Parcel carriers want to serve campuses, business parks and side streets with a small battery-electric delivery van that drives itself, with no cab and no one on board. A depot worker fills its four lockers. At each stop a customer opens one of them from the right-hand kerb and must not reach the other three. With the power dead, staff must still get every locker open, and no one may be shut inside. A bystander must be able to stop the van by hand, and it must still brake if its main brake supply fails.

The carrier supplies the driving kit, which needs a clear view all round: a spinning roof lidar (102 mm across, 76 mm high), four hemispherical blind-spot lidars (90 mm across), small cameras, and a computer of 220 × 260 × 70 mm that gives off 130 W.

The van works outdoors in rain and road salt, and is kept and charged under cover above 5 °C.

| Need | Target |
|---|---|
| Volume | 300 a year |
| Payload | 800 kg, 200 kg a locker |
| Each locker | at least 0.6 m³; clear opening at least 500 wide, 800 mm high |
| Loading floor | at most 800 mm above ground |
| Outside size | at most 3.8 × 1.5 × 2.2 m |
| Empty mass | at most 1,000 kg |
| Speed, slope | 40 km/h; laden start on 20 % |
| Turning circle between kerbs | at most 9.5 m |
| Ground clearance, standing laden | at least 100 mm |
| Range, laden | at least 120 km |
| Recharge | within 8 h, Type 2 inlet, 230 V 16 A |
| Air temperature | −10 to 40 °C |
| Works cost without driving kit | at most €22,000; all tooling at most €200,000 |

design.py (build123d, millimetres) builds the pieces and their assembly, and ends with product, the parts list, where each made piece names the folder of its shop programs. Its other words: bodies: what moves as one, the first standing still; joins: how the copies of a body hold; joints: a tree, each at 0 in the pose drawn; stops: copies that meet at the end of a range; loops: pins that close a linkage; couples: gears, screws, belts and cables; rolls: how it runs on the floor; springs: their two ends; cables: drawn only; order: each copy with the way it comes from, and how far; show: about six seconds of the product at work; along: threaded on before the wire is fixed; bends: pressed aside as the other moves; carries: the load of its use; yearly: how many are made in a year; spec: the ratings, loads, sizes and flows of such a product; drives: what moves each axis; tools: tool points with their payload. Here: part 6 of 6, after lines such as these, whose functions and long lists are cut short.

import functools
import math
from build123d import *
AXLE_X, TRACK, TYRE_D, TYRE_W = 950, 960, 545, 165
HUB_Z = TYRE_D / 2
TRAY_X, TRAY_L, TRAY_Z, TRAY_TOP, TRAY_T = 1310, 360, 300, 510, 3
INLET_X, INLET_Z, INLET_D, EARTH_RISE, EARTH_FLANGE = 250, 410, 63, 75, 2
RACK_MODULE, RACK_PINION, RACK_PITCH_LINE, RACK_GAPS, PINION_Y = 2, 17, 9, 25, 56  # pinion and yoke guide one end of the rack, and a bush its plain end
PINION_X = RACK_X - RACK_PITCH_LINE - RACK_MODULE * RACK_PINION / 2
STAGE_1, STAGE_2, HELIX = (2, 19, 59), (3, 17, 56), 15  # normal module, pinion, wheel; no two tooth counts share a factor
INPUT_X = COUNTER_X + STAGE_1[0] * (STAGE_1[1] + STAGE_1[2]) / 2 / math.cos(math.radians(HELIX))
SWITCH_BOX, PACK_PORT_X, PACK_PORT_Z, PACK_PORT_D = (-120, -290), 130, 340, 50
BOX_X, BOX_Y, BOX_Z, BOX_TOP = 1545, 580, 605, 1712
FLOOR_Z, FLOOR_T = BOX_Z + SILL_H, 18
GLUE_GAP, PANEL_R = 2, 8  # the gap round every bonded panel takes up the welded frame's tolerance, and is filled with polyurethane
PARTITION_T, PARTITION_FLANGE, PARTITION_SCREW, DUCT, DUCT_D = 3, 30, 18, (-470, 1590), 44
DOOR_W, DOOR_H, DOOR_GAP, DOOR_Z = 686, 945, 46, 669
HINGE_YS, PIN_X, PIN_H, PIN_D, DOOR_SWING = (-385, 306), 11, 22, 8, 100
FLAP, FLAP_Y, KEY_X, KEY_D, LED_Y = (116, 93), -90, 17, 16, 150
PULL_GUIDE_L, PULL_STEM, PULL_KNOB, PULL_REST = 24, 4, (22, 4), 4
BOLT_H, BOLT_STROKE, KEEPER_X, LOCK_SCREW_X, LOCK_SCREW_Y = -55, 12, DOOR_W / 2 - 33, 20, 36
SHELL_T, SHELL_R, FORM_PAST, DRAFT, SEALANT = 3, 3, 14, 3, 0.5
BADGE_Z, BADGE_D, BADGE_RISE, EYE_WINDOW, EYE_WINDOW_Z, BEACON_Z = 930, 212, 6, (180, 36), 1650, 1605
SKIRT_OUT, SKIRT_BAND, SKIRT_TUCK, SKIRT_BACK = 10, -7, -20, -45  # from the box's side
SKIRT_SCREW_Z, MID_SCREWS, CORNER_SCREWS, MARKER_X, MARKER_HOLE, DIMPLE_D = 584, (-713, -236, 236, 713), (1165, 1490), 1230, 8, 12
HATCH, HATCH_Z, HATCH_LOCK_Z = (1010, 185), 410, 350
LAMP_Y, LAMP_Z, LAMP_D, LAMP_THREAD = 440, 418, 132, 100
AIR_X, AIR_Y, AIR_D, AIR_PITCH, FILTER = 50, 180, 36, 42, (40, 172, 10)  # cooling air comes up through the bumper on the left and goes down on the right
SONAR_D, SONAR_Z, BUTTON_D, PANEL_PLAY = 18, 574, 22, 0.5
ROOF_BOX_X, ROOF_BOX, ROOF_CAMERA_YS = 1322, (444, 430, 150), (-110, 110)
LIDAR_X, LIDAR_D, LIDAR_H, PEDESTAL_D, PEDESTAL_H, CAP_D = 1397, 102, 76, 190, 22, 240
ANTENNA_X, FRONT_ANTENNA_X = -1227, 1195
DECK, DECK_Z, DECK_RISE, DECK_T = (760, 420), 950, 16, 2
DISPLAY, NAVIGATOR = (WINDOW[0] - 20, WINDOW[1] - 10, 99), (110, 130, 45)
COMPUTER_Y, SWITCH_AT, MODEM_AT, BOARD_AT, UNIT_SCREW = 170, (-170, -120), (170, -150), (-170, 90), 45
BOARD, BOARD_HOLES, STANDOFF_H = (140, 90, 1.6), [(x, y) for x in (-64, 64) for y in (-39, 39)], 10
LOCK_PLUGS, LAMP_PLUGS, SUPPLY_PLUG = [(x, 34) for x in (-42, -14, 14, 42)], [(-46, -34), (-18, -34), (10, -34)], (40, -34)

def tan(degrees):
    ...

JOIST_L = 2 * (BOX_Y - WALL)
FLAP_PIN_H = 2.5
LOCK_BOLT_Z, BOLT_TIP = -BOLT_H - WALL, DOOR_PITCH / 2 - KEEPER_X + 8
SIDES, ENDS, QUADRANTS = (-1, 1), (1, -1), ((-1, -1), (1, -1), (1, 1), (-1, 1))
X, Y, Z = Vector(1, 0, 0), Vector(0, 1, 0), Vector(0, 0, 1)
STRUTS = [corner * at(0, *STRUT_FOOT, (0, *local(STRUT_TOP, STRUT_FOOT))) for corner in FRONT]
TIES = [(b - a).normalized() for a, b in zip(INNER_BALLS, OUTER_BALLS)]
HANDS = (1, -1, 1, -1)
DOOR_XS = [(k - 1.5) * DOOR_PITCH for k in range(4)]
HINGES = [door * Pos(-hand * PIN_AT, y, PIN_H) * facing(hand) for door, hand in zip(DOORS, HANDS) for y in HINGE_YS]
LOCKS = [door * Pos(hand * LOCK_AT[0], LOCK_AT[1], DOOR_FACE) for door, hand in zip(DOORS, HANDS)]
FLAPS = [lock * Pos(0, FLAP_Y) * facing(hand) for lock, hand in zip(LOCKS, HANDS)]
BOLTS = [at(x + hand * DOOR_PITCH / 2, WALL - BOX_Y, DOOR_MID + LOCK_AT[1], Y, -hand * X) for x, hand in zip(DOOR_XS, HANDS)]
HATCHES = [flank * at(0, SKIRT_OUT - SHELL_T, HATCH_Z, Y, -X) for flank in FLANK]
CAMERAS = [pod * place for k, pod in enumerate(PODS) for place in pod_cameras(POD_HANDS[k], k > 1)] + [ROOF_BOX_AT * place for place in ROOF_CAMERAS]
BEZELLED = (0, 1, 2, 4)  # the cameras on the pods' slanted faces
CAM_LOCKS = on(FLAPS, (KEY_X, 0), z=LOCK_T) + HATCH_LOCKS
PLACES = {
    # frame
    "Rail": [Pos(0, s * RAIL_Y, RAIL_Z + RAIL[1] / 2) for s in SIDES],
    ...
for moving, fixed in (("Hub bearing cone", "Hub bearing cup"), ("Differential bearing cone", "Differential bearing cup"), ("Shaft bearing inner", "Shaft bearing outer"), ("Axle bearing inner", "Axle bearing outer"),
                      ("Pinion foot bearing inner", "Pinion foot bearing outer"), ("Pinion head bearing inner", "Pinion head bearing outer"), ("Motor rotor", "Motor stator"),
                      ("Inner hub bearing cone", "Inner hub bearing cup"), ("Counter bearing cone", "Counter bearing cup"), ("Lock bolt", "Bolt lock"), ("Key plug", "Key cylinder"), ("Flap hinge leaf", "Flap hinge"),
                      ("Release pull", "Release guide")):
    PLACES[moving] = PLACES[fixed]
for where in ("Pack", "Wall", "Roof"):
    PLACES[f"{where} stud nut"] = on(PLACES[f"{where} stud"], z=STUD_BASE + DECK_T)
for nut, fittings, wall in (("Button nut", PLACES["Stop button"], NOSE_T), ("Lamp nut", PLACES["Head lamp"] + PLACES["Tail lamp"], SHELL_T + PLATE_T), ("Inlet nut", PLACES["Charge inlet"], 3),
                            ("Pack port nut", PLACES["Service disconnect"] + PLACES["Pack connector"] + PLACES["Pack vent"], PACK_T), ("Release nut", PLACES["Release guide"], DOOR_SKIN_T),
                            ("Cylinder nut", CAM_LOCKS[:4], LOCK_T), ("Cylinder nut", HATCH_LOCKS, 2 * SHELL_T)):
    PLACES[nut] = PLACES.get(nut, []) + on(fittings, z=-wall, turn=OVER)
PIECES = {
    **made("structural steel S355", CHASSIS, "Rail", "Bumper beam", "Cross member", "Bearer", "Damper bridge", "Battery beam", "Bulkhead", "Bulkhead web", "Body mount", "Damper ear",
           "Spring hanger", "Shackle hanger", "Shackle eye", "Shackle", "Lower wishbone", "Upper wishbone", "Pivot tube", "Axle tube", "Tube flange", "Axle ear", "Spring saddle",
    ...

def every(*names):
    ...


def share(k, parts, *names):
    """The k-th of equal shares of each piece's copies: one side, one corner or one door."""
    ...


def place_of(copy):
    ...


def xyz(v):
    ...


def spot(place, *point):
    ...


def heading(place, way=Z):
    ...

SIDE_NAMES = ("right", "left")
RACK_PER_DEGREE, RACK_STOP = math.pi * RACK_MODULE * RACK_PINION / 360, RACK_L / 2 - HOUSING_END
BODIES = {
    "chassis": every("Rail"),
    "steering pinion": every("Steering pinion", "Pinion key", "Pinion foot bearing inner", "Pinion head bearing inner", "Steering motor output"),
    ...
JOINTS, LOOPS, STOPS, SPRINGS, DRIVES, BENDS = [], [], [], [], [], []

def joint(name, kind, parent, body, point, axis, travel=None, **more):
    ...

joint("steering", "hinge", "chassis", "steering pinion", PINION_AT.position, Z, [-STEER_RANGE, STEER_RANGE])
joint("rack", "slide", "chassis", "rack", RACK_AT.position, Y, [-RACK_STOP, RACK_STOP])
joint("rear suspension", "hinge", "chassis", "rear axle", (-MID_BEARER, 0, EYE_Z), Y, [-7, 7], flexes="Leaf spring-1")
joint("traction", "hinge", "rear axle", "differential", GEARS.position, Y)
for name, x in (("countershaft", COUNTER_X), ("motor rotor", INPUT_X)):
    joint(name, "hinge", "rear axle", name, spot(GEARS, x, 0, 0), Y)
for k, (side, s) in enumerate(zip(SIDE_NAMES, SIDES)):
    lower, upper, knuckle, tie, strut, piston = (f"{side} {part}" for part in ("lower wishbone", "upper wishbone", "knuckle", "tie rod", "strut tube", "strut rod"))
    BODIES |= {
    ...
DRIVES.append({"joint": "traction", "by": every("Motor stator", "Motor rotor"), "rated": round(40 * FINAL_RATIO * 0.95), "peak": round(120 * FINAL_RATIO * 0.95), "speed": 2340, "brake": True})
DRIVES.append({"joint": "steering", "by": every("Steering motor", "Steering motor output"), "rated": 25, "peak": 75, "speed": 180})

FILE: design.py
for k, hand in enumerate(HANDS):
    door, bolt, flap, key, pull = (f"{part} {k + 1}" for part in ("door", "lock", "flap", "key", "release"))
    BODIES[door] = share(k, 4, "Door skin", "Door core", "Door liner", "Door stile", "Door rail", "Side seal", "Cross seal", "Edge bead", "Door corner", "Hinge strap", "Hinge bush", "Hinge backing", "Strap sleeve", "Strap screw",
                         "Lock plate", "Grip", "Status lamp", "Flap hinge", "Flap gasket", "Release guide", "Release nut", "Keeper", "Keeper backing", "Keeper screw", "Door grommet")
    BODIES[flap] = share(k, 4, "Key flap", "Flap hinge leaf") + share(k, 6, "Key cylinder", "Cylinder nut")
    BODIES[key] = share(k, 6, "Key plug", "Lock tongue", "Tongue screw")
    BODIES[bolt], BODIES[pull] = share(k, 4, "Lock bolt"), share(k, 4, "Release pull")
    joint(bolt, "slide", "chassis", bolt, spot(BOLTS[k], BOLT_TIP, 0, LOCK_BOLT_Z), hand * X, [0, BOLT_STROKE])
    joint(door, "hinge", "chassis", door, HINGES[2 * k].position, -hand * Z, [0, DOOR_SWING], after={bolt: BOLT_STROKE})  # swung by hand on upright pins; doors 2 and 3 share a post, and are released one at a time
    # With the power off, the key opens the flap, and the knob behind it draws the bolt by a cable
    joint(pull, "slide", door, pull, PLACES["Release pull"][k].position, -Y, [0, BOLT_STROKE])
    STOPS += [{"joint": pull, "at": end, "between": share(k, 4, "Release pull", "Release guide")} for end in (0, BOLT_STROKE)]
    joint(flap, "hinge", door, flap, spot(PLACES["Flap hinge"][k], 0, 0, FLAP_PIN_H), heading(FLAPS[k], -Y), [0, 180], after={key: 180})
    joint(key, "hinge", flap, key, CAM_LOCKS[k].position, -Y, [0, 180], holds_by=share(k, 6, "Key cylinder", "Key plug"))  # the cylinder's own stops end it
    STOPS.append({"joint": flap, "at": 180, "between": share(k, 4, "Flap hinge leaf", "Flap hinge")})
    STOPS.append({"joint": door, "at": DOOR_SWING, "between": share(2 * k, 8, "Hinge strap", "Hinge foot")})
    DRIVES.append({"joint": bolt, "by": share(k, 4, "Bolt lock", "Lock bolt"), "rated": 40, "peak": 80, "speed": 60})

COUPLES = [
    {"follows": "rack", "drive": "steering", "ratio": RACK_PER_DEGREE, "between": ["Rack-1", "Steering pinion-1"]},
    # In a bend the differential lets one wheel run ahead of the other; the ratio is that of running straight
    *[{"follows": f"rear {side} wheel", "drive": "traction", "ratio": 1, "between": [f"Side gear-{k + 1}", "Differential case-1"], "unit": True} for k, side in enumerate(SIDE_NAMES)],
    {"follows": "countershaft", "drive": "traction", "ratio": -STAGE_2[2] / STAGE_2[1], "between": ["Countershaft-1", "Ring gear-1"]},
    {"follows": "motor rotor", "drive": "countershaft", "ratio": -STAGE_1[2] / STAGE_1[1], "between": ["Input shaft-1", "Counter gear-1"]},
    *[{"follows": f"release {k + 1}", "drive": f"lock {k + 1}", "ratio": 1, "cable": True} for k in range(4)],
]


# ---- Joins

def join(how, these, those, nearest=1):
    """Joins each of these copies to the nearest of those."""
    return [[a, b, how] for a in these for b in sorted(those, key=lambda b: (place_of(b).position - place_of(a).position).length)[:nearest]]


def onto(how, host, *names):
    """Joins each copy of these pieces to its own copy of the host."""
    hosts = every(host)
    return [[a, b, how] for k, b in enumerate(hosts) for a in share(k, len(hosts), *names)]


LINTELS = every("Front lintel", "Rear lintel")
JOINS = [
    *join("weld", every("Cross member", "Bumper beam", "Bearer", "Damper bridge", "Bulkhead", "Battery beam", "Equipment tray"), every("Rail"), 2),
    *join("weld", every("Skirt rail"), every("Bearer"), 3),
    *join("weld", every("Corner rail", "Body mount", "Spring hanger", "Shackle hanger", "Middle stay", "Corner stay A", "Corner stay B"), every("Bearer")),
    *join("weld", every("Bulkhead web"), every("Bulkhead"), 2), *onto("weld", "Rail", "Bulkhead web", "Buffer bracket"), *onto("weld", "Shackle eye", "Shackle hanger"),
    *onto("weld", "Battery tray", "Battery corner", "Battery corner cap", "Battery stringer", "Battery flange"),
    ["Earth stud-1", "Inlet bracket-1", "weld"], ["Earth stud-2", "Equipment tray-2", "weld"],
    *join("weld", every("Inlet bracket"), every("Skirt rail")),
    *onto("weld", "Damper bridge", "Damper ear"), *onto("weld", "Bumper beam", "Bumper bracket", "Lamp bracket"),
    *join("weld", every("Lower wishbone", "Upper wishbone"), every("Pivot tube")),
    *onto("weld", "Axle tube", "Tube flange", "Axle ear", "Spring saddle", "Bearing housing"), *onto("weld", "Bearing housing", "Brake plate"), *onto("weld", "Spring seat", "Spring saddle"),
    *join("weld", every("Sill", "Roof rail", "End sill", "End rail"), every("Corner post"), 2),
    *join("weld", every("Door sill"), every("Corner post")), ["Front lintel-1", "Corner post-1", "weld"], ["Rear lintel-1", "Corner post-3", "weld"],
    ["Door sill-1", "Door sill-2", "weld"], ["Front lintel-1", "Rear lintel-1", "weld"],
    *join("weld", every("Hinge post", "Lock post", "Joist"), every("Door sill")), *join("weld", every("Joist"), every("Sill")), *join("weld", every("Wall post"), every("Sill", "Roof rail"), 2),
    *[[post, lintel, "weld"] for lintel, e in zip(LINTELS, ENDS) for post in every("Hinge post", "Lock post") if e * place_of(post).position.X > -1],
    *join("weld", every("Cleat"), every("End sill", "End rail")),
    *onto("weld", "Lock plate", "Grip"),  # ultrasonic
    *onto("snap", "Bearing housing", "Circlip"),
    *onto("press", "Pivot tube", "Pivot bush"), *onto("press", "Hinge strap", "Hinge bush"), *onto("press", "Hinge foot", "Hinge pin"),
    *onto("press", "Wheel", "Hub cap"),  # by the cap's own spring tabs
    *onto("press", "Shackle eye", "Shackle bush"), *onto("press", "Strut rod", "Spring aid"), *onto("press", "Motor side case", "Input seal"),
    *join("press", every("Wheel stud"), every("Front hub", "Rear hub")),
    *onto("press", "Front hub", "Inner hub bearing cup", "Hub bearing cup", "Hub seal", "Grease cap"),
    *onto("press", "Rack housing", "Rack bush", "Pinion foot bearing outer", "Pinion head bearing outer"),
    *onto("press", "Steering pinion", "Pinion foot bearing inner", "Pinion head bearing inner"),
    *[[copy, case, "press"] for k, case in enumerate(every("Cover side case", "Motor side case")) for copy in share(k, 2, "Counter bearing cup", "Differential bearing cup", "Shaft seal")],
    *onto("press", "Motor side case", "Case dowel"), *onto("press", "Differential case", "Differential bearing cone"), *onto("press", "Countershaft", "Counter gear", "Counter bearing cone"),
    *onto("press", "Input shaft", "Shaft bearing inner"),
    *onto("press", "Half shaft", "Axle bearing inner"),
    *onto("press", "Electronics deck", "Standoff"), *onto("press", "End shell", "Way grommet"), *[[plug, f"Floor-{1 + (place_of(plug).position.X < 0)}", "press"] for plug in every("Floor plug")],
    *onto("press", "End wall core", "Duct grommet"), *onto("press", "Partition", "Partition grommet"), *onto("press", "Pod arm", "Pod grommet"), *join("press", every("Marker grommet"), every("Corner rail")),
    ["Roof grommet-1", "Roof core-1", "press"], ["Antenna grommet-1", "Roof core-2", "press"], ["Roof grommet-2", "Lidar mast-1", "press"], *onto("press", "Door liner", "Door grommet"),
    *onto("glue", "End shell", "Stereo camera", "Beacon"), *join("glue", every("Sonar"), every("Bumper", "Middle skirt")), *onto("glue", "Lock plate", "Status lamp"),
    *onto("glue", "Battery tray", "Battery module", "Pack stud"), *onto("glue", "Battery flange", "Lid gasket"), *onto("glue", "Battery lid", "Lid insulator"),
    *[[board, joist, "glue"] for board, e in zip(every("Floor"), ENDS) for joist in every("Joist") if e * place_of(joist).position.X > -1],
    *onto("glue", "Floor bead", "Floor", "Sill", "Door sill", "End sill"), *onto("glue", "End sill", "Floor"),
    *join("glue", every("Wall skin"), every("Wall core"), 2), *onto("glue", "End wall core", "End wall skin"), *join("glue", every("Roof skin"), every("Roof core"), 2),
    *join("glue", ["Wall skin-1"], every("Wall post"), 5), *onto("glue", "Wall bead", "Wall skin", "Wall core", "Sill", "Roof rail"),
    *[[skin, lip, "glue"] for k, skin in enumerate(every("End wall skin")[1::2]) for lip in share(k, 2, "End sill", "End rail")], *onto("glue", "End wall bead", "End wall skin", "End wall core", "End sill", "End rail"),
    *join("glue", ["Roof skin-1"], every("Roof rail") + LINTELS, 3), *onto("glue", "Roof bead", "Roof skin", "Roof core", "Roof rail", "Front lintel", "Rear lintel", "End rail"),
    *onto("glue", "Partition bead", "Partition"), *join("glue", every("Partition bead"), every("Wall post")), *join("glue", every("Partition bead"), ["Roof skin-1"]),
    *[[rail, lintel, "glue"] for rail, lintel in zip(every("Drip rail"), LINTELS)], *join("glue", every("Top trim"), LINTELS, 2), *join("glue", every("Corner trim"), ["Hinge post-1", "Hinge post-3"]),
    *onto("glue", "Door core", "Door skin", "Door liner", "Door stile", "Door rail"), *onto("glue", "Door stile", "Side seal"), *onto("glue", "Door rail", "Cross seal"),
    *join("glue", every("Door corner"), every("Door rail")),
    *onto("glue", "Door skin", "Lock plate", "Edge bead"), *onto("glue", "Lock plate", "Flap hinge", "Flap gasket"), *onto("glue", "Key flap", "Flap hinge leaf"), *onto("glue", "Door liner", "Keeper backing"),
    *onto("glue", "Hatch liner", "Hatch", "Hatch lip"), *onto("glue", "Shell gasket", "End rail", "End sill"),
    *onto("glue", "End shell", "Dark band"), *onto("glue", "Dark band", "Indicator"), *join("glue", every("Filter fan", "Air filter"), every("End shell")), *onto("glue", "Roof box", "Front antenna"),
    *join("glue", every("Badge"), every("End shell")),
    *join("glue", every("Wall stud"), every("End wall skin")),
    *join("glue", every("Side marker"), every("Front right skirt", "Front left skirt")),
    *join("glue", every("Lidar mast", "Roof stud", "Antenna"), ["Roof skin-2"]),
]


# ---- Order of assembly

def put(copies, way=Z, travel=60, **more):
    return [{"put": copies, "from": xyz(way), "travel": travel, **more}]


def fit(copies, travel=60, way=Z):
    """A step for each direction, for copies that come in along a way given in their own axes."""
    ways = {copy: tuple(heading(place_of(copy), way)) for copy in copies}
    return [step for world in dict.fromkeys(ways.values()) for step in put([copy for copy in copies if ways[copy] == world], world, travel)]


def lead_in(copies, *path):
    return [{"put": copies, "path": [xyz(move) for move in path]}]


def aside(name, first, *steps):
    return [{"group": name, "steps": [{"put": first}, *[step for some in steps for step in some]]}]


def wishbone_steps(name, k):
    tube, bushes, spindle, bolts = (share(k, 4, piece) for piece in ("Pivot tube", "Pivot bush", "Pivot spindle", "Ball joint bolt"))
    return aside(name, share(k // 2, 2, ("Lower wishbone", "Upper wishbone")[k % 2]), fit(tube, 160), fit(bushes, 25), fit(spindle, 210), fit(share(k, 4, "Ball joint housing", "Ball joint stud", "Ball joint boot"), 85, -Z), fit(bolts, 60))


def brake_steps(k, end):
    return fit(share(k + 2 * (end == "Rear"), 4, "Brake disc"), 70) + fit(share(k, 2, f"{end} caliper"), 90, X) + fit(share(k, 2, f"{end} caliper bolt"), 40)

def front_corner_steps(k):
    side, out, mine = SIDE_NAMES[k], SIDES[k] * Y, functools.partial(share, k, 2)
    return [
        *aside(f"{side} hub", mine("Front hub"), fit(share(k, 4, "Wheel stud"), 50, -Z), fit(mine("Inner hub bearing cup", "Inner hub bearing cone", "Hub bearing cup", "Hub bearing cone"), 40), fit(mine("Hub seal"), 15, -Z)),
        *aside(f"{side} coil-over", mine("Strut tube", "Strut rod"), fit(mine("Spring aid"), 70), fit(mine("Coil spring"), 230), fit(mine("Strut top mount"), 30)),
        *wishbone_steps(f"{side} lower arm", 2 * k), *wishbone_steps(f"{side} upper arm", 2 * k + 1),
        *aside(f"{side} corner", [f"@{side} lower arm"], put(every(f"{side.title()} knuckle"), Z, 200), put([f"@{side} upper arm"], Z, 100), fit(mine("Ball stud nut"), 21),
               fit(mine("Stub axle"), 50), fit(mine("Stub washer"), 22), fit(mine("Stub nut"), 20), put([f"@{side} hub"], out, 85), fit(mine("Hub washer"), 30), fit(mine("Hub nut"), 30),
               fit(mine("Split pin"), 40, Y), fit(mine("Grease cap"), 25), brake_steps(k, "Front"),
               put([f"@{side} coil-over"], heading(STRUTS[k]), 260), fit(mine("Strut foot bolt"), 115), fit(mine("Strut foot nut"), 20)),
        *put([f"@{side} corner"], out, 450), *fit(mine("Spindle bolt"), 30), *fit(mine("Strut top bolt"), 65), *fit(mine("Strut top nut"), 20),
    ]


def tie_rod_steps(k):
    mine = functools.partial(share, k, 2)
    return put(mine("Rack bellows"), SIDES[k] * Y, 85) + put(mine("Rack end", "Tie rod"), SIDES[k] * Y, 55) + put(mine("Tie rod nut"), TIES[k], 45) + put(mine("Tie rod end", "Tie rod stud", "Tie rod boot"), TIES[k], 40)


def flange_bolt_steps(bolts, lead):
    """Bolts that reach an axle's flange from above or below."""
    return [step for s in SIDES for step in lead_in([bolt for bolt in bolts if s * (place_of(bolt).position.Z - HUB_Z) > 0], lead, s * 150 * Z)]


def axle_side_steps(k):
    side, out, mine = SIDE_NAMES[k], SIDES[k] * Y, functools.partial(share, k, 2)
    plates = [step for plate in mine("Axle ear", "Spring saddle", "Bearing housing", "Brake plate") for step in put([plate], out, 260)]
    return [
        *aside(f"{side} axle housing", mine("Axle tube"), put(mine("Tube flange"), -out, 20), plates, put(mine("Spring seat"), Z, 20)),
        *aside(f"{side} shaft", mine("Half shaft"), put(mine("Axle bearing outer", "Axle bearing inner"), out, 85)),
        *aside(f"{side} drive hub", mine("Rear hub"), fit(share(k + 2, 4, "Wheel stud"), 50, -Z)),
    ], [
        *put([f"@{side} axle housing"], out, 250), *flange_bolt_steps(mine("Tube bolt"), 35 * out), *put([f"@{side} shaft"], out, 480), *fit(mine("Circlip"), 65),
        *put([f"@{side} drive hub"], out, 65), *fit(mine("Shaft nut"), 20), *brake_steps(k, "Rear"),
    ]


def cylinder_steps(k):
    return fit(share(k, 6, "Key cylinder", "Key plug"), 25) + fit(share(k, 6, "Cylinder nut"), 30)


def tongue_steps(k):
    return fit(share(k, 6, "Lock tongue"), 30, -Z) + fit(share(k, 6, "Tongue screw"), 20)


def side_skirt_steps(k):
    """The hatch hooks in at its top and swings shut."""
    side, s, mine = SIDE_NAMES[k], SIDES[k], functools.partial(share, k, 2)
    hook = {"put": [f"@{side} hatch"], "turn": {"at": spot(HATCHES[k], 0, HATCH[1] / 2, 0), "axis": xyz(s * X), "angle": 2}, "path": [[0, s * 0.25, -7], [0, s * 40, 0]]}
    return [
        *aside(f"{side} hatch", mine("Hatch"), fit(mine("Hatch liner"), 10, -Z), fit(mine("Hatch lip"), 10, -Z), cylinder_steps(k + 4)),
        *aside(f"{side} side skirt", mine("Middle skirt"), [hook], tongue_steps(k + 4)), *put([f"@{side} side skirt"], s * Y, 80),
    ]


def door_steps(k):
    mine, door, out = functools.partial(share, k, 4), f"door leaf {k + 1}", -Y
    straps = [aside(f"strap {j + 1}", share(j, 8, "Hinge strap"), fit(share(j, 8, "Hinge bush"), 15)) for j in (2 * k, 2 * k + 1)]
    return [
        *aside(f"handle {k + 1}", mine("Lock plate"), put(mine("Grip"), out, 40), put(mine("Status lamp"), -out, 35), put(mine("Flap gasket"), out, 10), put(mine("Key flap"), out, 10),
               put(mine("Flap hinge", "Flap hinge leaf"), out, 10), cylinder_steps(k), tongue_steps(k)),
        *straps[0], *straps[1], *aside(f"liner {k + 1}", mine("Door liner"), put(mine("Keeper backing"), out, 10), fit(mine("Release guide", "Release pull"), 30), fit(mine("Release nut"), 30)),
        *aside(door, mine("Door core"), put(mine("Door skin"), out, 10), put(mine("Strap sleeve"), -out, 30), put([f"@liner {k + 1}"], -out, 20), fit(mine("Door stile"), 30, -Y), fit(mine("Door rail"), 30, -Y),
               fit(mine("Side seal"), 30, -Y), fit(mine("Cross seal"), 30, -Y), [{"put": mine("Edge bead"), "in_place": "poured"}], put(mine("Door corner"), out, 10),
               put([f"@handle {k + 1}"], out, 40), put([f"@strap {2 * k + 1}"], out, 20), put([f"@strap {2 * k + 2}"], out, 20),
               put(mine("Hinge backing"), -out, 10), fit(mine("Strap screw"), 45), put(mine("Keeper", "Door grommet"), -out, 20), fit(mine("Keeper screw"), 55)),
        *put([f"@{door}"], out, 120, aside={f"Lock bolt-{k + 1}": xyz(HANDS[k] * BOLT_STROKE * X)}), *put(mine("Hinge pin"), Z, 75),
    ]


def panel_steps(name, k, parts, *more):
    skin = share(k, parts, f"{name} skin")
    return aside(f"{name.lower()} panel {k + 1}", skin[:1], *[put([core], heading(place_of(skin[0])), 30) for core in share(k, parts, f"{name} core")], fit(skin[1:], 10), *more)


def swung_in(copy, pivot, axis, angle, *path):
    """A panel that comes slanted through the open roof, and is then swung square."""
    return [{"put": [copy], "turn": {"at": xyz(pivot), "axis": xyz(axis), "angle": angle}, "path": [xyz(move) for move in (*path, (BOX_TOP - BOX_Z) * Z)]}]


def gunned(*names):
    return [{"put": every(name), "in_place": "poured"} for name in names]


def covered(name, cover, numbers):
    """A cover with its cameras, which come from inside."""
    cameras = [step for n in numbers for step in lead_in([f"Camera-{n}"], Vector(heading(CAMERAS[n - 1])) * -14, -100 * Z)]
    bezels = [f"Camera bezel-{k + 1}" for k, n in enumerate(BEZELLED) if n + 1 in numbers]
    return aside(name, cover, cameras, fit(bezels, 15), fit([f"Camera screw-{2 * n - j}" for n in numbers for j in (1, 0)], 15)) + put([f"@{name}"], Z, 160)


def bay_steps(name):
    at_bay = PLACES[name][0].position
    return lead_in(every(name), (math.copysign(TRAY_X - 70, at_bay.X) - at_bay.X, 0, 0), (0, -math.copysign(25, at_bay.Y), 0), 320 * Z)


AXLE_SIDES, OUT_BY_ROOF = [axle_side_steps(k) for k in range(2)], (BOX_TOP - BOX_Z) * Z
CORNER_SKIRTS = every("Front right skirt", "Front left skirt", "Rear right skirt", "Rear left skirt")
ORDER = [
    {"put": ["Rail-1"]}, *put(every("Cross member"), Y), *put(["Rail-2"], Y), *put(["Bumper beam-1"], X), *put(["Bumper beam-2"], -X), *put(every("Bearer", "Damper bridge")), *put(every("Body mount")),
    *put(every("Skirt rail", "Corner rail")), *put(every("Battery beam", "Bulkhead", "Damper ear", "Spring hanger", "Shackle hanger", "Equipment tray", "Bumper bracket", "Inlet bracket"), -Z, 320),
    *put(every("Bulkhead web", "Middle stay", "Corner stay A", "Corner stay B"), -Z, 360), *fit(every("Shackle eye")), *fit(every("Shackle bush"), 65),
    *fit(every("Lamp bracket"), 20, X), *fit(every("Earth stud"), 20), *fit(every("Buffer bracket"), 20, Y), *put(every("Axle buffer", "Buffer plate"), -Z, 35), *put(every("Buffer nut"), Z, 30),
    *front_corner_steps(0), *front_corner_steps(1),
    *aside("steering gear", every("Rack housing"), put(every("Rack bush"), -Y, 25), fit(every("Pinion foot bearing outer", "Pinion foot bearing inner"), 85), put(every("Rack"), Y, 280), fit(every("Steering pinion"), 85),
           fit(every("Pinion head bearing outer", "Pinion head bearing inner")), fit(every("Pinion key"), 15, X), fit(every("Steering motor", "Steering motor output")), fit(every("Steering motor bolt"), 70),
           fit(every("Rack yoke"), 35), fit(every("Yoke spring"), 25), fit(every("Yoke plug"), 15), tie_rod_steps(0), tie_rod_steps(1)),
    *put(["@steering gear"], -Z, 300), *fit(every("Rack housing bolt"), 25), *fit(every("Tie stud nut"), 22),
    *aside("input", every("Input shaft"), fit(every("Shaft bearing outer", "Shaft bearing inner"), 70)),
    *aside("counter gears", every("Countershaft"), fit(every("Gear key"), 20, X), fit(every("Counter gear"), 70), fit(every("Counter shim"), 25), fit(every("Counter bearing cone"), 25, -Z)),
    *aside("final drive", every("Differential case", "Side gear"), put(every("Ring gear"), -Y), fit(every("Ring gear bolt"), 50), fit(every("Differential shim"), 25),
           fit(every("Differential bearing cone"), 25, -Z)),
    *aside("gear set", ["@counter gears"], put(["@final drive"], -X, 30), put(["@input"], X, 30)),
    *aside("gear cover", every("Cover side case"), put(share(0, 2, "Counter bearing cup", "Differential bearing cup") + every("Input shim"), Y, 80)),
    *AXLE_SIDES[0][0], *AXLE_SIDES[1][0],
    *aside("drive axle", every("Motor side case"),
           put(share(1, 2, "Counter bearing cup", "Differential bearing cup"), -Y, 80), put(["@gear set"], -Y, 150), put(every("Case dowel"), -Y, 80),
           put(["@gear cover"], -Y, 80), fit(every("Case bolt"), 80), fit(every("Shaft seal", "Input seal"), 50), fit(every("Oil plug", "Breather"), 20), AXLE_SIDES[0][1], AXLE_SIDES[1][1],
           lead_in(every("Motor stator", "Motor rotor"), 40 * Y, -250 * Z), flange_bolt_steps(every("Motor bolt"), 26 * Y),
           put(every("Leaf spring")), put(every("Spring clamp")), put(every("U bolt"), -Z, 160), put(every("U bolt nut"), Z, 25)),
    *put(["@drive axle"], -Z, 320), *put(every("Shackle"), -X, 90), *fit(every("Leaf bolt"), 95), *fit(every("Leaf nut"), 20),
    *lead_in(every("Damper tube", "Damper rod"), -70 * X, -400 * Z), *fit(every("Damper bolt")[2:], 330),
    *[step for k, s in enumerate(SIDES) for step in lead_in(every("Damper bolt")[k:k + 1], 62 * s * Y, -150 * Z) + lead_in(every("Damper nut")[k::2], -17 * s * Y, -70 * X, 30 * s * Y, -150 * Z)],
    *[step for name in ("Auxiliary battery", "Vehicle controller", "Brake actuator", "Parking brake controller", "Charger", "Converter", "Inverter", "Distribution box") for step in bay_steps(name)], *fit(every("Unit bolt"), 20),
    *aside("lined lid", every("Battery lid"), put(every("Lid insulator"), -Z, 10)),
    *aside("battery pack", every("Battery tray"), put(every("Battery corner"), Z, 245), put(every("Battery corner cap", "Battery stringer"), -Z, 20), put(every("Battery flange"), Z, 20),
           fit(every("Service disconnect", "Pack connector", "Pack vent"), 70), *[lead_in([nut], Vector(heading(place_of(nut))) * 25, 200 * Z) for nut in every("Pack port nut")], put(every("Pack stud"), Z, 245),
           put(every("Battery module", "Contactor box", "Battery manager"), Z, 245), put(every("Pack stud nut"), Z, 245),
           put(every("Short busbar", "Cable lug"), Z, 30), put(every("Pole bolt"), Z, 45), put(every("Lid gasket", "Lid spacer"), Z, 10), put(["@lined lid"], Z, 20), put(every("Lid screw"), Z, 15)),
    *put(["@battery pack"], -Z, 300), *fit(every("Pack bolt"), 260), *fit(every("Pack nut"), 30), *fit(every("Charge inlet"), 100), *lead_in(every("Inlet nut"), 55 * Y, -300 * Z),
    *fit(every("Earth lug"), 20), *fit(every("Earth nut"), 20), *fit(every("Marker grommet"), 45),
    *panel_steps("End wall", 0, 2), *panel_steps("End wall", 1, 2),
    *aside("box frame", every("Sill"), put(every("Joist"), -Y), *[put([sill], -Y) for sill in every("Door sill")], put(every("Corner post")[:2], X), put(every("Corner post")[2:], -X), fit(every("End sill", "End rail"), 80, X),
           put(every("Hinge post", "Lock post", "Wall post"), Z), *[put([rail], Z, 130) for rail in every("Roof rail") + LINTELS], fit(every("Cleat"), 20, X),
           *[lead_in([f"@end wall panel {k + 1}"], -60 * e * X, (BOX_Z - BOX_TOP) * Z) for k, e in enumerate(ENDS)], gunned("End wall bead")),
    *put(every("Mount pad"), Z, 20), *put(["@box frame"], Z, 100), *put(every("Body bolt"), Z, 70),
    *[step for board, e in zip(every("Floor"), ENDS) for step in swung_in(board, (0, GLUE_GAP - JOIST_L / 2, FLOOR_Z), X, 20, 30 * Z, (-30 * e, 30, 0))], *gunned("Floor bead"),
    *put(every("Floor plug"), Z, 20), *[step for k, s in enumerate(SIDES) for step in lead_in(every("Wheel liner")[k::2], -100 * Z, 300 * s * Y)],
    *[step for k, s in enumerate(SIDES) for step in lead_in(share(k, 4, "Liner screw") + share(k + 2, 4, "Liner screw"), -120 * Z, 200 * s * Y)],
    *fit(every("Wheel", "Tyre"), 180), *fit(every("Wheel nut"), 40), *fit(every("Hub cap"), 25),
    *put(every("Drip rail", "Corner trim"), -Y, 20), *fit(every("Drip screw"), 20), *put(every("Top trim"), -Y, 20), *put(every("Hinge foot"), -Y, 20), *lead_in(every("Hinge foot screw"), 120 * Y, OUT_BY_ROOF),
    *[step for copy in every("Partition") for step in swung_in(copy, spot(place_of(copy), PARTITION_FLANGE, -JOIST_L / 2, FLOOR_Z), -Z, 20, 25 * Y)],
    *lead_in(every("Partition foot screw"), 30 * Z, 60 * X, OUT_BY_ROOF), *lead_in(every("Partition post screw"), 60 * Y, 60 * X, OUT_BY_ROOF), *lead_in(every("Partition grommet"), 60 * X, OUT_BY_ROOF),
    *[step for k, hand in enumerate(HANDS) for names in (("Bolt lock", "Lock bolt"), ("Bolt lock screw",)) for step in lead_in(share(k, 4, *names), 80 * Y, -60 * hand * X, OUT_BY_ROOF)],
    *[step for k in range(4) for step in door_steps(k)],
    *panel_steps("Wall", 0, 1), *put(["@wall panel 1"], Y, 80),
    *panel_steps("Roof", 0, 1, fit(every("Antenna grommet"), 35)), *put(["@roof panel 1"], Z, 80), *gunned("Wall bead", "Roof bead", "Partition bead"),
    *fit(every("Duct grommet") + ["Roof grommet-1"], 35), *put(every("Corner cap A", "Corner cap B")), *fit(every("Cap screw"), 20),
    *aside("electronics", every("Electronics deck"), put(every("Standoff"), X, 15), put(every("Computer", "Network switch", "Modem", "Lock and lamp board"), X, 20), fit(every("Deck screw", "Board screw"), 30)),
    *fit(every("Wall stud"), 20), *put(["@electronics"], X), *fit(every("Display")), *fit(every("Wall stud nut"), 30), *fit(every("Shell gasket"), 30, X),
    *aside("nose", ["End shell-1"], fit(share(0, 2, "Way grommet"), 15), fit(every("Filter fan") + every("Air filter")[:1], 30), fit(every("Stop button")[:1]), fit(every("Button nut")[:1], 100)),
    *aside("tail", ["End shell-2"], fit(share(1, 2, "Way grommet"), 15), fit(every("Air filter")[1:], 30), fit(every("Stop button")[1:]), fit(every("Button nut")[1:], 100)),
    *put(["@nose"], X, 100), *put(["@tail"], -X, 100),
    *fit(every("End shell screw"), 20), *fit(every("Dark band"), 100, X), *fit(every("Stereo camera", "Beacon", "Badge", "Indicator")),
    *[step for bumper, e in zip(every("Bumper"), ENDS) for step in lead_in([bumper], -3 * Z, 120 * e * X)], *fit(every("Head lamp", "Tail lamp")),
    *[step for k, e in enumerate(ENDS) for step in lead_in(share(k, 2, "Lamp nut"), -45 * e * X, -40 * Z, -150 * e * X, -300 * Z)],
    *fit(every("Plate holder")), *fit(every("Number plate")), *fit(every("Plate screw"), 25),
    *side_skirt_steps(0), *side_skirt_steps(1),
    *fit(CORNER_SKIRTS, 80, Y), *fit(every("Skirt screw", "Stay screw", "Side marker"), 40), *fit(every("Sonar"), 20),
    *put(every("Pod tray A", "Pod tray B")), *put(every("Pod arm")), *put(every("Pod screw", "Pod grommet"), Z, 40), *put(every("Dome lidar"), Z, 80), *put(every("Dome screw", "Pod pillar"), Z, 70),
    *covered("front right pod", every("Front right pod cover"), [1]), *covered("front left pod", every("Front left pod cover"), [2]),
    *covered("rear right pod", every("Rear right pod cover"), [3, 4]), *covered("rear left pod", every("Rear left pod cover"), [5, 6]), *put(every("Pod cover screw"), Z, 15),
    *aside("mast", every("Lidar mast"), fit(["Roof grommet-2"], 180)), *put(["@mast"]), *put(every("Roof stud")), *put(every("Navigation unit", "Antenna")), *put(every("Roof stud nut")),
    *covered("roof cover", every("Roof box"), [7, 8]), *put(every("Front antenna")),
    *aside("lidar", every("Lidar pedestal"), put(every("Roof lidar")), fit(every("Lidar screw"), 35)),
    *put(["@lidar"]), *put(every("Pedestal screw"), Z, 110), *put(every("Lidar cap"), Z, 20), *put(every("Lidar cap screw"), Z, 20),
]


# ---- Cables and brake pipes
# 76.8 V, 300 A peak: four modules in series, with the fused service disconnect between the middle two > contactor box > pack connector > distribution box, in 50 mm2.
#   From there: inverter (350 A a phase, 35 mm2 and a resolver cable to the traction motor), converter (25 A) and charger (43 A, two leads of 6 mm2; fed with 230 V 16 A from the inlet).
# 13.8 V, 110 A: converter > auxiliary battery and its fuse box, in 25 mm2. It keeps steering, brakes and controllers alive with the contactors open.
#   From there: steering motor (60 A peak, own driver and angle sensor), brake actuator (40 A), vehicle controller (3 A; it reads the four sonars),
#   computer (25 A; it feeds its filter fan, eight cameras, two stereo cameras, displays, beacons, navigation unit, modem and the network switch, which feeds five lidars)
#   and the lock and lamp board (10 A: four locks with their door switches and status lamps; head lamps with markers; tail, stop and reversing lamps, by four cores; left and right indicators, by three).
#   The vehicle controller lights the stop lamps over CAN whenever a brake is set or the motor brakes.
# The parking brake controller (30 A) shares nothing with the brake actuator: it has its own fuses on battery and converter, and drives the two parking motors, at any speed,
#   when the stop loop opens, brake pressure fails to come or its supplies drop; its capacitors carry it through.
# CAN runs from the vehicle controller to computer, steering motor, both brake units, board, and by the distribution box to inverter, converter, charger and battery manager.
# The two stop buttons' contacts are in series, in two loops that go by the computer's loom to the vehicle controller, the parking brake controller and the contactors' coils: opening them cuts traction and sets both brakes.
# The inlet's earth pin and the charger's case are each bonded to the frame by a lead and a bare welded stud.
# A cable that stands alone has several cores; the plugs at its ends, and the ties that hold it every 250, are not drawn

def cable(d, *corners, finish="black rubber"):
    """A cable through corners, each rounded to four diameters; a corner is a point on the chassis, or (body, point)."""
    bodies, points = zip(*[(c[0], Vector(c[1])) if isinstance(c, tuple) and isinstance(c[0], str) else ("chassis", Vector(c)) for c in corners])
    legs = [b - a for a, b in zip(points, points[1:])]
    room = [leg.length * (0.9 if k in (0, len(legs) - 1) else 0.48) for k, leg in enumerate(legs)]
    through = [(bodies[0], points[0], legs[0])]
    for k, (a, b) in enumerate(zip(legs, legs[1:])):
        reach = min(max(4 * d * tan(a.get_angle(b) / 2), d), room[k], room[k + 1])
        through += [(bodies[k + 1], points[k + 1] - a.normalized() * reach, a), (bodies[k + 1], points[k + 1] + b.normalized() * reach, b)]
    return {"d": d, "finish": finish, "through": [[body, xyz(p), xyz(way.normalized())] for body, p, way in [*through, (bodies[-1], points[-1], legs[-1])]]}


def trunk(s, dy=0, dz=0):
    """The way along one rail, from the front tray to the rear one."""
    return [(x, s * (y + dy), z + dz) for x, y, z in ((1050, 100, 450), (740, 100, 450), (620, 226, 450), (500, 226, 497), (-520, 226, 497), (-640, 226, 450), (-1100, 226, 450))]


def through_box(s, lane, x):
    """From the nose through a duct and under the roof as far as x."""
    y, z = s * (-DUCT[0] + 8 * (lane % 4 - 1.5)), DUCT[1] + 8 * (lane // 4 - 1)
    return [(1590 + 5 * (lane // 4), y, 1140 + 8 * lane), (1590 + 5 * (lane // 4), y, z), (x, y, z)]


def from_computer(lane, s):
    x, y = 1590 + 5 * (lane // 4), 180 + 90 * s / 2 + 5 * (lane % 4) + 20 * (s < 0)
    return [(x, y, 1115), (x, y, 1140 + 8 * lane)]


def from_board(plug, x, shift=0):
    y, z = BOARD_AT[0] + plug[0] + shift, DECK_Z + BOARD_AT[1] + plug[1]
    return [spot(PLACES["Lock and lamp board"][0], plug[0] + shift, plug[1], BOARD[2]), (x, y, z)]


def from_controller(y):
    """Up from the vehicle controller, and back over its neighbour."""
    return [(1355, y, 345), (1355, y, 395), (1160, y, 395)]


def to_camera(n):
    return [spot(CAMERAS[n], 0, 0, -SHELL_T - 50), spot(CAMERAS[n], 0, 0, -SHELL_T - 28)]


def to_dome(e, s):
    return [(e * 1557, s * 487, 1755), (e * 1615, s * 559, 1755)]


ORANGE, PIPE, EARTH = {"finish": "orange rubber"}, {"finish": "dark grey rubber"}, {"finish": "#9ac43c plastic"}
CABLES = [
    # inside the pack
    cable(14, (-345, -140, 446), (-345, -300, 446), (-200, -300, 446), (-200, -300, 377), **ORANGE), cable(14, (-345, 50, 446), (-345, 20, 446), (-290, -60, 446), (-290, -260, 446), (-150, -260, 446), (-150, -260, 377), **ORANGE),
    *[cable(14, (-230, -290 + a, PACK_PORT_Z), (-400, -290 + a, PACK_PORT_Z), **ORANGE) for a in (-12, 12)],
    cable(14, (345, -140, 446), (345, -240, 446), (PACK_PORT_X + 12, -240, PACK_PORT_Z), (PACK_PORT_X + 12, -370, PACK_PORT_Z), **ORANGE),
    cable(14, (345, 50, 446), (345, 10, 446), (PACK_PORT_X - 12, -30, 446), (PACK_PORT_X - 12, -220, 446), (PACK_PORT_X - 12, -260, PACK_PORT_Z), (PACK_PORT_X - 12, -370, PACK_PORT_Z), **ORANGE),
    cable(5, (-180, 230, 250), (-180, 183, 250)), cable(5, (-10, 320, 255), (195, 320, 255), (195, 183, 255)),
    *[cable(5, (x0, 230, z), (x0, 205, z), (0, 205, z), (0, -205, z), (x, -205, z), (x, -183, z)) for x0, x, z in ((-50, 80, 250), (-70, -80, 258))],
    cable(6, (-40, 230, 240), (-40, 210, 240), (0, 210, 240), (0, -215, 240), (-40, -215, 240), (-40, -235, 240)), cable(5, (-230, -290, PACK_PORT_Z - 16), (-400, -290, PACK_PORT_Z - 16)),
    # traction
    *[cable(d, (-450, -290 + a, PACK_PORT_Z + b), (-540, -290 + a, PACK_PORT_Z + b), (-700, -138 + a, 440 + b), (-960, -138 + a, 440 + b), (-1070, -138 + a, 345 + b), (-1147, -138 + a, 345 + b), **colour)
      for d, a, b, colour in ((14, -12, 0, ORANGE), (14, 12, 0, ORANGE), (5, 0, -16, {}))],
    *[cable(14, (x, -30, 345), (x, 30, 345), **ORANGE) for x in (-1190, -1215)], cable(5, (-1240, -30, 345), (-1240, 30, 345)),
    *[cable(d, (-1275, y, 390), (-1275, y, 445), (-1525, y, 445), (-1525, y, 345), (-1473, y, 345), **colour) for d, y, colour in ((9, -160, ORANGE), (5, -140, {}))],
    *[cable(d, (-1275, -30, z), (-1275, 0, z), (-1398, 0, z), (-1398, 30, z), **colour) for d, z, colour in ((5, 350, ORANGE), (5, 358, ORANGE), (5, 330, {}))],
    *[cable(d, (-1147, y - shift, 370), (-1090, y - shift, 370), (-1010, y, 432), (-930, y, 432), ("rear axle", (-850, y, 372)), ("rear axle", (INPUT_X - AXLE_X - 40, y, 372)), **colour)
      for d, y, shift, colour in ((12, 146, 30, ORANGE), (12, 164, 30, ORANGE), (12, 182, 30, ORANGE), (6, 200, 30, {}))],
    cable(11, (INLET_X, -472, INLET_Z), (INLET_X, -425, INLET_Z), (-487, -425, 400), (-487, -105, 400), (-700, -105, 452), (-1100, -105, 452), (-1250, -105, 408), (-1398, -105, 408), (-1398, 30, 408), **ORANGE),
    cable(3.5, (INLET_X + 15, -472, INLET_Z + 15), (INLET_X + 15, -445, INLET_Z + 15), (INLET_X + 70, -445, INLET_Z + EARTH_RISE), spot(PLACES["Earth lug"][0], 70, 0, 2.75), spot(PLACES["Earth lug"][0], 22, 0, 2.75),
          **EARTH),
    cable(3.5, spot(PLACES["Earth lug"][1], 22, 0, 2.75), spot(PLACES["Earth lug"][1], 45, 0, 2.75), (-1420, 5, 330), (-1420, 30, 330), **EARTH),
    # 12 V and signals in the chassis
    *[cable(10, (1398, 30, 410 + dz), (1398, -60, 410 + dz), (1130, -60, 410 + dz), *trunk(1, 0, dz), (-1250, 226, 450 + dz), (-1450, 240, 345 + dz), (-1570, 240, 345 + dz), (-1570, -105, 345 + dz), (-1473, -105, 345 + dz), finish=colour)
      for dz, colour in ((0, "red rubber"), (12, "black rubber"))],
    cable(8, *from_controller(-105), (1110, -100, 450), *trunk(-1), (-1160, -232, 425), (-1222, -232, 425), (-1222, -140, 425), (-1222, -140, 390)),
    cable(10, (1350, 30, 380), (1350, -20, 380), (1130, -20, 380), (1075, -20, 445), (900, -20, 445), (850, PINION_Y - 18, 445), (PINION_X, PINION_Y - 18, 445), (PINION_X, PINION_Y - 18, 392)),
    cable(5, *from_controller(-45), (1075, 10, 445), (900, 10, 445), (850, PINION_Y + 12, 445), (PINION_X, PINION_Y + 12, 445), (PINION_X, PINION_Y + 12, 392)),
    cable(9, (1323, 105, 340), (1277, 105, 340)), cable(6, (1440, 30, 325), (1440, -30, 325)), cable(5, (1345, -30, 325), (1345, 0, 325), (1240, 0, 325), (1240, 30, 325)),
    cable(4, (1473, -60, 335), (1600, -60, 335), (1600, -200, 335), (1600, -200, SONAR_Z), (1600, 0, SONAR_Z), (1644, 0, SONAR_Z)),
    cable(4, *from_controller(-140), (1110, -110, 462), *trunk(-1, 10, 12), (-1440, -236, 450), (-1600, -236, 450), (-1600, -236, SONAR_Z), (-1600, 0, SONAR_Z), (-1644, 0, SONAR_Z)),
    *[cable(3, *from_controller(-125 + 5 * s), (1110, s * 90, 462), *trunk(s, 18, 12)[:4], (0, s * 244, 509), (0, s * 571, 540), (0, s * 571, SONAR_Z + 6), (0, s * 581, SONAR_Z + 6)) for s in SIDES],
    # brakes: a pipe to each caliper, and two leads to each parking motor
    *[cable(6, (1147, 105 + 8 * s, 337), (1112, 105 + 8 * s, 337), (1112, s * 230, 337), (1095, s * 275, 435), (f"{side} knuckle", (1048, s * 370, 299)), (f"{side} knuckle", (1048, s * 432, 299)), **PIPE)
      for s, side in zip(SIDES, SIDE_NAMES)],
    *[cable(d, start, (1120, start[1], start[2]), (1090, s * (100 + dy), 438), *trunk(s, dy, -12), (-1200, s * (226 + dy), 438), (-1240 - dy, s * 285, 330), ("rear axle", (-1175, s * 335, z + 20)),
            ("rear axle", (-1105, s * 400, z)), ("rear axle", (-1072, s * 400, z)), **colour)
      for s in SIDES for d, dy, z, start, colour in ((6, 0, 232, (1147, 105 + 8 * s, 353), PIPE), (4, 9, 246, (1147, 8 * s - 70, 330), {}), (4, 15, 253, (1147, 8 * s - 70, 340), {}))],
    # the parking brake controller: a feed from the battery, a second from the converter, and its signals
    cable(7, (1335, 30, 345), (1335, 8, 345), (1270, -8, 345), (1270, -30, 345)), cable(5, (1375, -165, 345), (1375, -165, 385), (1270, -165, 385), (1270, -165, 360)),
    cable(7, (1147, -150, 330), (1118, -150, 330), (1090, -126, 475), (900, -100, 475), *trunk(-1, 0, 12)[1:], (-1450, -226, 462), (-1550, -226, 325), (-1550, -70, 325), (-1473, -70, 325)),
    # up into the nose
    cable(10, (1473, 105, 400), (1558, 105, 400), (1558, 385.5, 400), (1558, 385.5, 1000), (1558, 300, 1000)),
    cable(8, (1473, -85, 320), (1558, -85, 320), (1558, 395, 320), (1558, 395, 700), (1582, 395, 800), (1582, 395, 960), (1582, 300, 960)),
    cable(8, *from_board(SUPPLY_PLUG, 1600), (1600, -130, 920), (1555, -387, 920), (1555, -387, 420), (1555, 60, 420), (1473, 60, 420)),
    cable(4, *from_board(SUPPLY_PLUG, 1610, 7), (1610, -123, 910), (1555, -395, 910), (1555, -395, 330), (1555, -150, 330), (1473, -150, 330)),
    # lamps
    cable(5, *from_board(LAMP_PLUGS[0], 1590), (1590, -216, 950), (1562, -394, 950), (1562, -394, 470), (1575, -LAMP_Y, 450), (1575, -LAMP_Y, LAMP_Z), (1608, -LAMP_Y, LAMP_Z)),
    cable(5, *from_board(LAMP_PLUGS[1], 1590), (1590, -188, 935), (1563, -387, 935), (1563, -387, 445), (1450, -245, 445), (1110, -245, 445), (1110, -120, 445), *trunk(-1, 9), (-1490, -244, 450), (-1560, -LAMP_Y, LAMP_Z),
          (-1608, -LAMP_Y, LAMP_Z)),
    *[cable(5, (e * 1608, -LAMP_Y + 20, LAMP_Z + 15), (e * 1588, -LAMP_Y + 20, LAMP_Z + 15), (e * 1588, -300, 440), (e * 1588, 300, 440), (e * 1588, LAMP_Y - 20, LAMP_Z + 15), (e * 1608, LAMP_Y - 20, LAMP_Z + 15)) for e in ENDS],
    *[cable(4, (1608, s * (LAMP_Y + 25), LAMP_Z), (1480, s * (LAMP_Y + 25), LAMP_Z), (1320, s * 490, 555), (MARKER_X, s * 490, SKIRT_SCREW_Z), (MARKER_X, s * (BOX_Y + SKIRT_BAND + 0.5 - SHELL_T), SKIRT_SCREW_Z)) for s in SIDES],
    *[cable(3, *from_board(LAMP_PLUGS[2], 1612 + 5 * s, 4 * s), (1612 + 5 * s, -160 + 4 * s, 1190), (1580, s * 525, 1190), spot(lamp, 0, 0, -40), spot(lamp, 0, 0, 0)) for s, lamp in zip(SIDES, PLACES["Indicator"])],
    *[cable(3, *from_board(LAMP_PLUGS[2], 1590 + 5 * (lane // 4), 2 * s), (1590 + 5 * (lane // 4), -160 + 2 * s, 1140 + 8 * lane), *through_box(s, lane, -1585), (-1585, s * 482, 1480), spot(lamp, 0, 0, -40), spot(lamp, 0, 0, 0))
      for s, lane, lamp in zip((1, -1), (11, 3), PLACES["Indicator"][2:])],
    # on the deck and in the nose
    cable(4, (1600, 275, 895), (1600, 275, 680), spot(PLACES["Filter fan"][0], 0, FILTER[1] / 2 + 16, 25), spot(PLACES["Filter fan"][0], 0, FILTER[1] / 2, 25)),
    cable(7, (1565, 40, 910), (1565, -150, 910), (1565, -150, 880)), cable(7, (1563, 170, 895), (1563, 170, 840)),
    cable(6, (1560, 40, BADGE_Z), (1560, 0, BADGE_Z), (1594, 0, BADGE_Z)),
    cable(7, (1570, 60, 1115), (1570, 60, 1264.5)), cable(4, (1570, 290, 1115), (1570, 290, 1200), (1570, 420, 1200), (1570, 420, EYE_WINDOW_Z), (1570, 40, EYE_WINDOW_Z), (1600, 40, EYE_WINDOW_Z)),
    *[cable(4, (e * 1580, 0, 1434.5), (e * 1580, 0, BEACON_Z), (e * 1613, 0, BEACON_Z)) for e in ENDS],
    # front pods
    cable(7, (1557, -250, 830), (1557, -487, 830), *to_dome(1, -1)), cable(7, (1570, -90, 860), (1570, 430, 860), (1557, 487, 920), *to_dome(1, 1)),
    *[cable(3.5, (1571, 100 + 15 * s, 1115), (1571, 100 + 15 * s, 1230), (1571, s * 494, 1230), (1563, s * 494, 1330), (1563, s * 494, 1761), *to_camera(k)) for k, s in enumerate(SIDES)],
    # rear pods and tail
    cable(7, (1575, -250, 810), (1590, -458, 810), *through_box(-1, 0, -1557)[1:], (-1557, -487, 1670), *to_dome(-1, -1)),
    cable(7, (1575, -90, 850), (1590, 0, 866), (1590, 458, 866), *through_box(1, 0, -1557)[1:], (-1557, 487, 1670), *to_dome(-1, 1)),
    *[cable(3.5, *from_computer(1 + j, s), *through_box(s, 1 + j, -1570), (-1564 + 3 * j, s * (491 + 4 * j), 1670), (-1564 + 3 * j, s * (491 + 4 * j), 1761), *to_camera(2 + 2 * k + j)) for k, s in enumerate(SIDES) for j in (0, 1)],
    cable(7, *from_computer(3, 1), *through_box(1, 3, -1575), (-1575, 300, 1560), (-1575, 300, 1434.5)),
    cable(4, *from_computer(4, 1), *through_box(1, 4, -1570), (-1570, 400, EYE_WINDOW_Z), (-1570, 40, EYE_WINDOW_Z), (-1600, 40, EYE_WINDOW_Z)),
    cable(6, *from_computer(5, 1), *through_box(1, 5, -1560), (-1560, 466, BADGE_Z), (-1560, 0, BADGE_Z), (-1594, 0, BADGE_Z)),
    # roof
    cable(7, (1556, -90, 872), (1595, 0, 878), (1595, 474, 878), *through_box(1, 6, LIDAR_X)[1:], (LIDAR_X, 0, DUCT[1]), (LIDAR_X, 0, BOX_TOP + ROOF_BOX[2] + PEDESTAL_H)),
    *[cable(3.5, *from_computer(8 + k, 1), *through_box(1, 8 + k, LIDAR_X + 6), (LIDAR_X + 6, 4 * s, 1600), (LIDAR_X + 6, 4 * s, 1787), (1470, 20 * s, 1787), *to_camera(6 + k)) for k, s in enumerate(SIDES)],
    cable(5, *from_computer(10, 1), *through_box(1, 10, LIDAR_X - 6), (LIDAR_X - 6, 4, 1600), (LIDAR_X - 6, 4, 1740), (1277, 4, 1740)),
    cable(3.5, (1277, -4, 1730), (LIDAR_X - 7, -4, 1730), (LIDAR_X - 7, -4, 1640), through_box(1, 7, LIDAR_X - 100)[-1], through_box(1, 7, ANTENNA_X)[-1], (ANTENNA_X, 0, 1640), (ANTENNA_X, 0, BOX_TOP)),
    cable(3.5, (FRONT_ANTENNA_X, 0, BOX_TOP + NAVIGATOR[2]), (FRONT_ANTENNA_X, 0, BOX_TOP + ROOF_BOX[2])),
]
for k, (hand, plug) in enumerate(zip(HANDS, LOCK_PLUGS)):  # each door's lock; its status lamp and its release cable, by loops at the hinge side
    lock, lamp, hinge_x, door = Vector(spot(BOLTS[k], LOCK_SCREW_X, 0, 18)), LOCKS[k] * Pos(0, LED_Y), DOOR_XS[k] - hand * (DOOR_W / 2 - 70), f"door {k + 1}"
    to_lock, to_lamp = through_box(-1, 4 + k, lock.X), through_box(-1, 8 + k, hinge_x)
    lock_plug, lamp_plug = from_board(plug, to_lock[0][0], -3), from_board(plug, to_lamp[0][0], 3)
    CABLES += [cable(5, *lock_plug, (*lock_plug[1][:2], to_lock[0][2]), *to_lock, (lock.X, lock.Y, 1500), lock + 25 * Z),
               cable(3, *lamp_plug, (*lamp_plug[1][:2], to_lamp[0][2]), *to_lamp, (hinge_x, -460, 1480), (hinge_x, -420, 1330), (door, (hinge_x + hand * 60, -520, 1200)),
                     (door, (hinge_x + hand * 160, -548, lamp.position.Z)), (door, spot(lamp, 0, 0, -40)), (door, spot(lamp, 0, 0, -1)))]
    pull, release, loop_x = PLACES["Release pull"][k], Vector(spot(BOLTS[k], LOCK_SCREW_X + 11, 0, 12)), hinge_x + hand * 20
    CABLES.append(cable(4, (f"release {k + 1}", spot(pull, 0, 0, -PULL_GUIDE_L)), (door, spot(pull, 0, 0, -PULL_GUIDE_L - 26)), (door, (loop_x + hand * 140, -525, pull.position.Z)), (door, (loop_x + hand * 60, -510, 1120)), (loop_x, -410, 1290),
                        (loop_x, -450, 1470), (loop_x, release.Y, 1625), (release.X, release.Y, 1625), (f"lock {k + 1}", release + 25 * Z), **PIPE))

STEERED = {"right suspension": 0.7, "left suspension": 0.7}  # the leaning kingpins press the wheels down as they steer
STRAIGHT = {"steering": 0, "right suspension": 0, "left suspension": 0}

product = {
    "name": "Autonomous delivery van with four locker doors",
    "yearly": 300,
    "pieces": PIECES,
    "bodies": BODIES,
    "joins": JOINS,
    "joints": JOINTS,
    "stops": STOPS,
    "loops": LOOPS,
    "couples": COUPLES,
    "springs": SPRINGS,
    "bends": BENDS,
    "drives": DRIVES,
    "rolls": {"along": [1, 0, 0], "wheels": [[f"{end} {side} wheel", f"Tyre-{2 * j + k + 1}"] for j, end in enumerate(("front", "rear")) for k, side in enumerate(SIDE_NAMES)], "driven_by": "rear left wheel"},
    "cables": CABLES,
    "order": ORDER,
    "tools": [{"on": "Floor-1", "at": [0, 0, FLOOR_Z], "payload_kg": 800}],
    "carries": [{"on": every("Floor"), "newtons": 7850}],
    "show": [
        {"move": {"traction": 100, "steering": 170, **STEERED}, "seconds": 0.8},
        {"move": {"traction": 200, **STRAIGHT}, "seconds": 0.6},
        {"move": {"traction": 300, "steering": -170, **STEERED}, "seconds": 0.6},
        {"move": {"traction": 360, **STRAIGHT}, "seconds": 0.8},
        {"move": {f"lock {k + 1}": BOLT_STROKE for k in range(4)}, "seconds": 0.2},
        {"move": {"door 1": 95, "door 2": 70, "door 3": 70, "door 4": 95}, "seconds": 1.5},
        {"move": {f"door {k + 1}": 0 for k in range(4)}, "seconds": 1.3},
        {"move": {f"lock {k + 1}": 0 for k in range(4)}, "seconds": 0.2},
    ],
    "spec": {"size": [3430, 1340, 1968], "grams": 830000, "volts": 76.8},
}
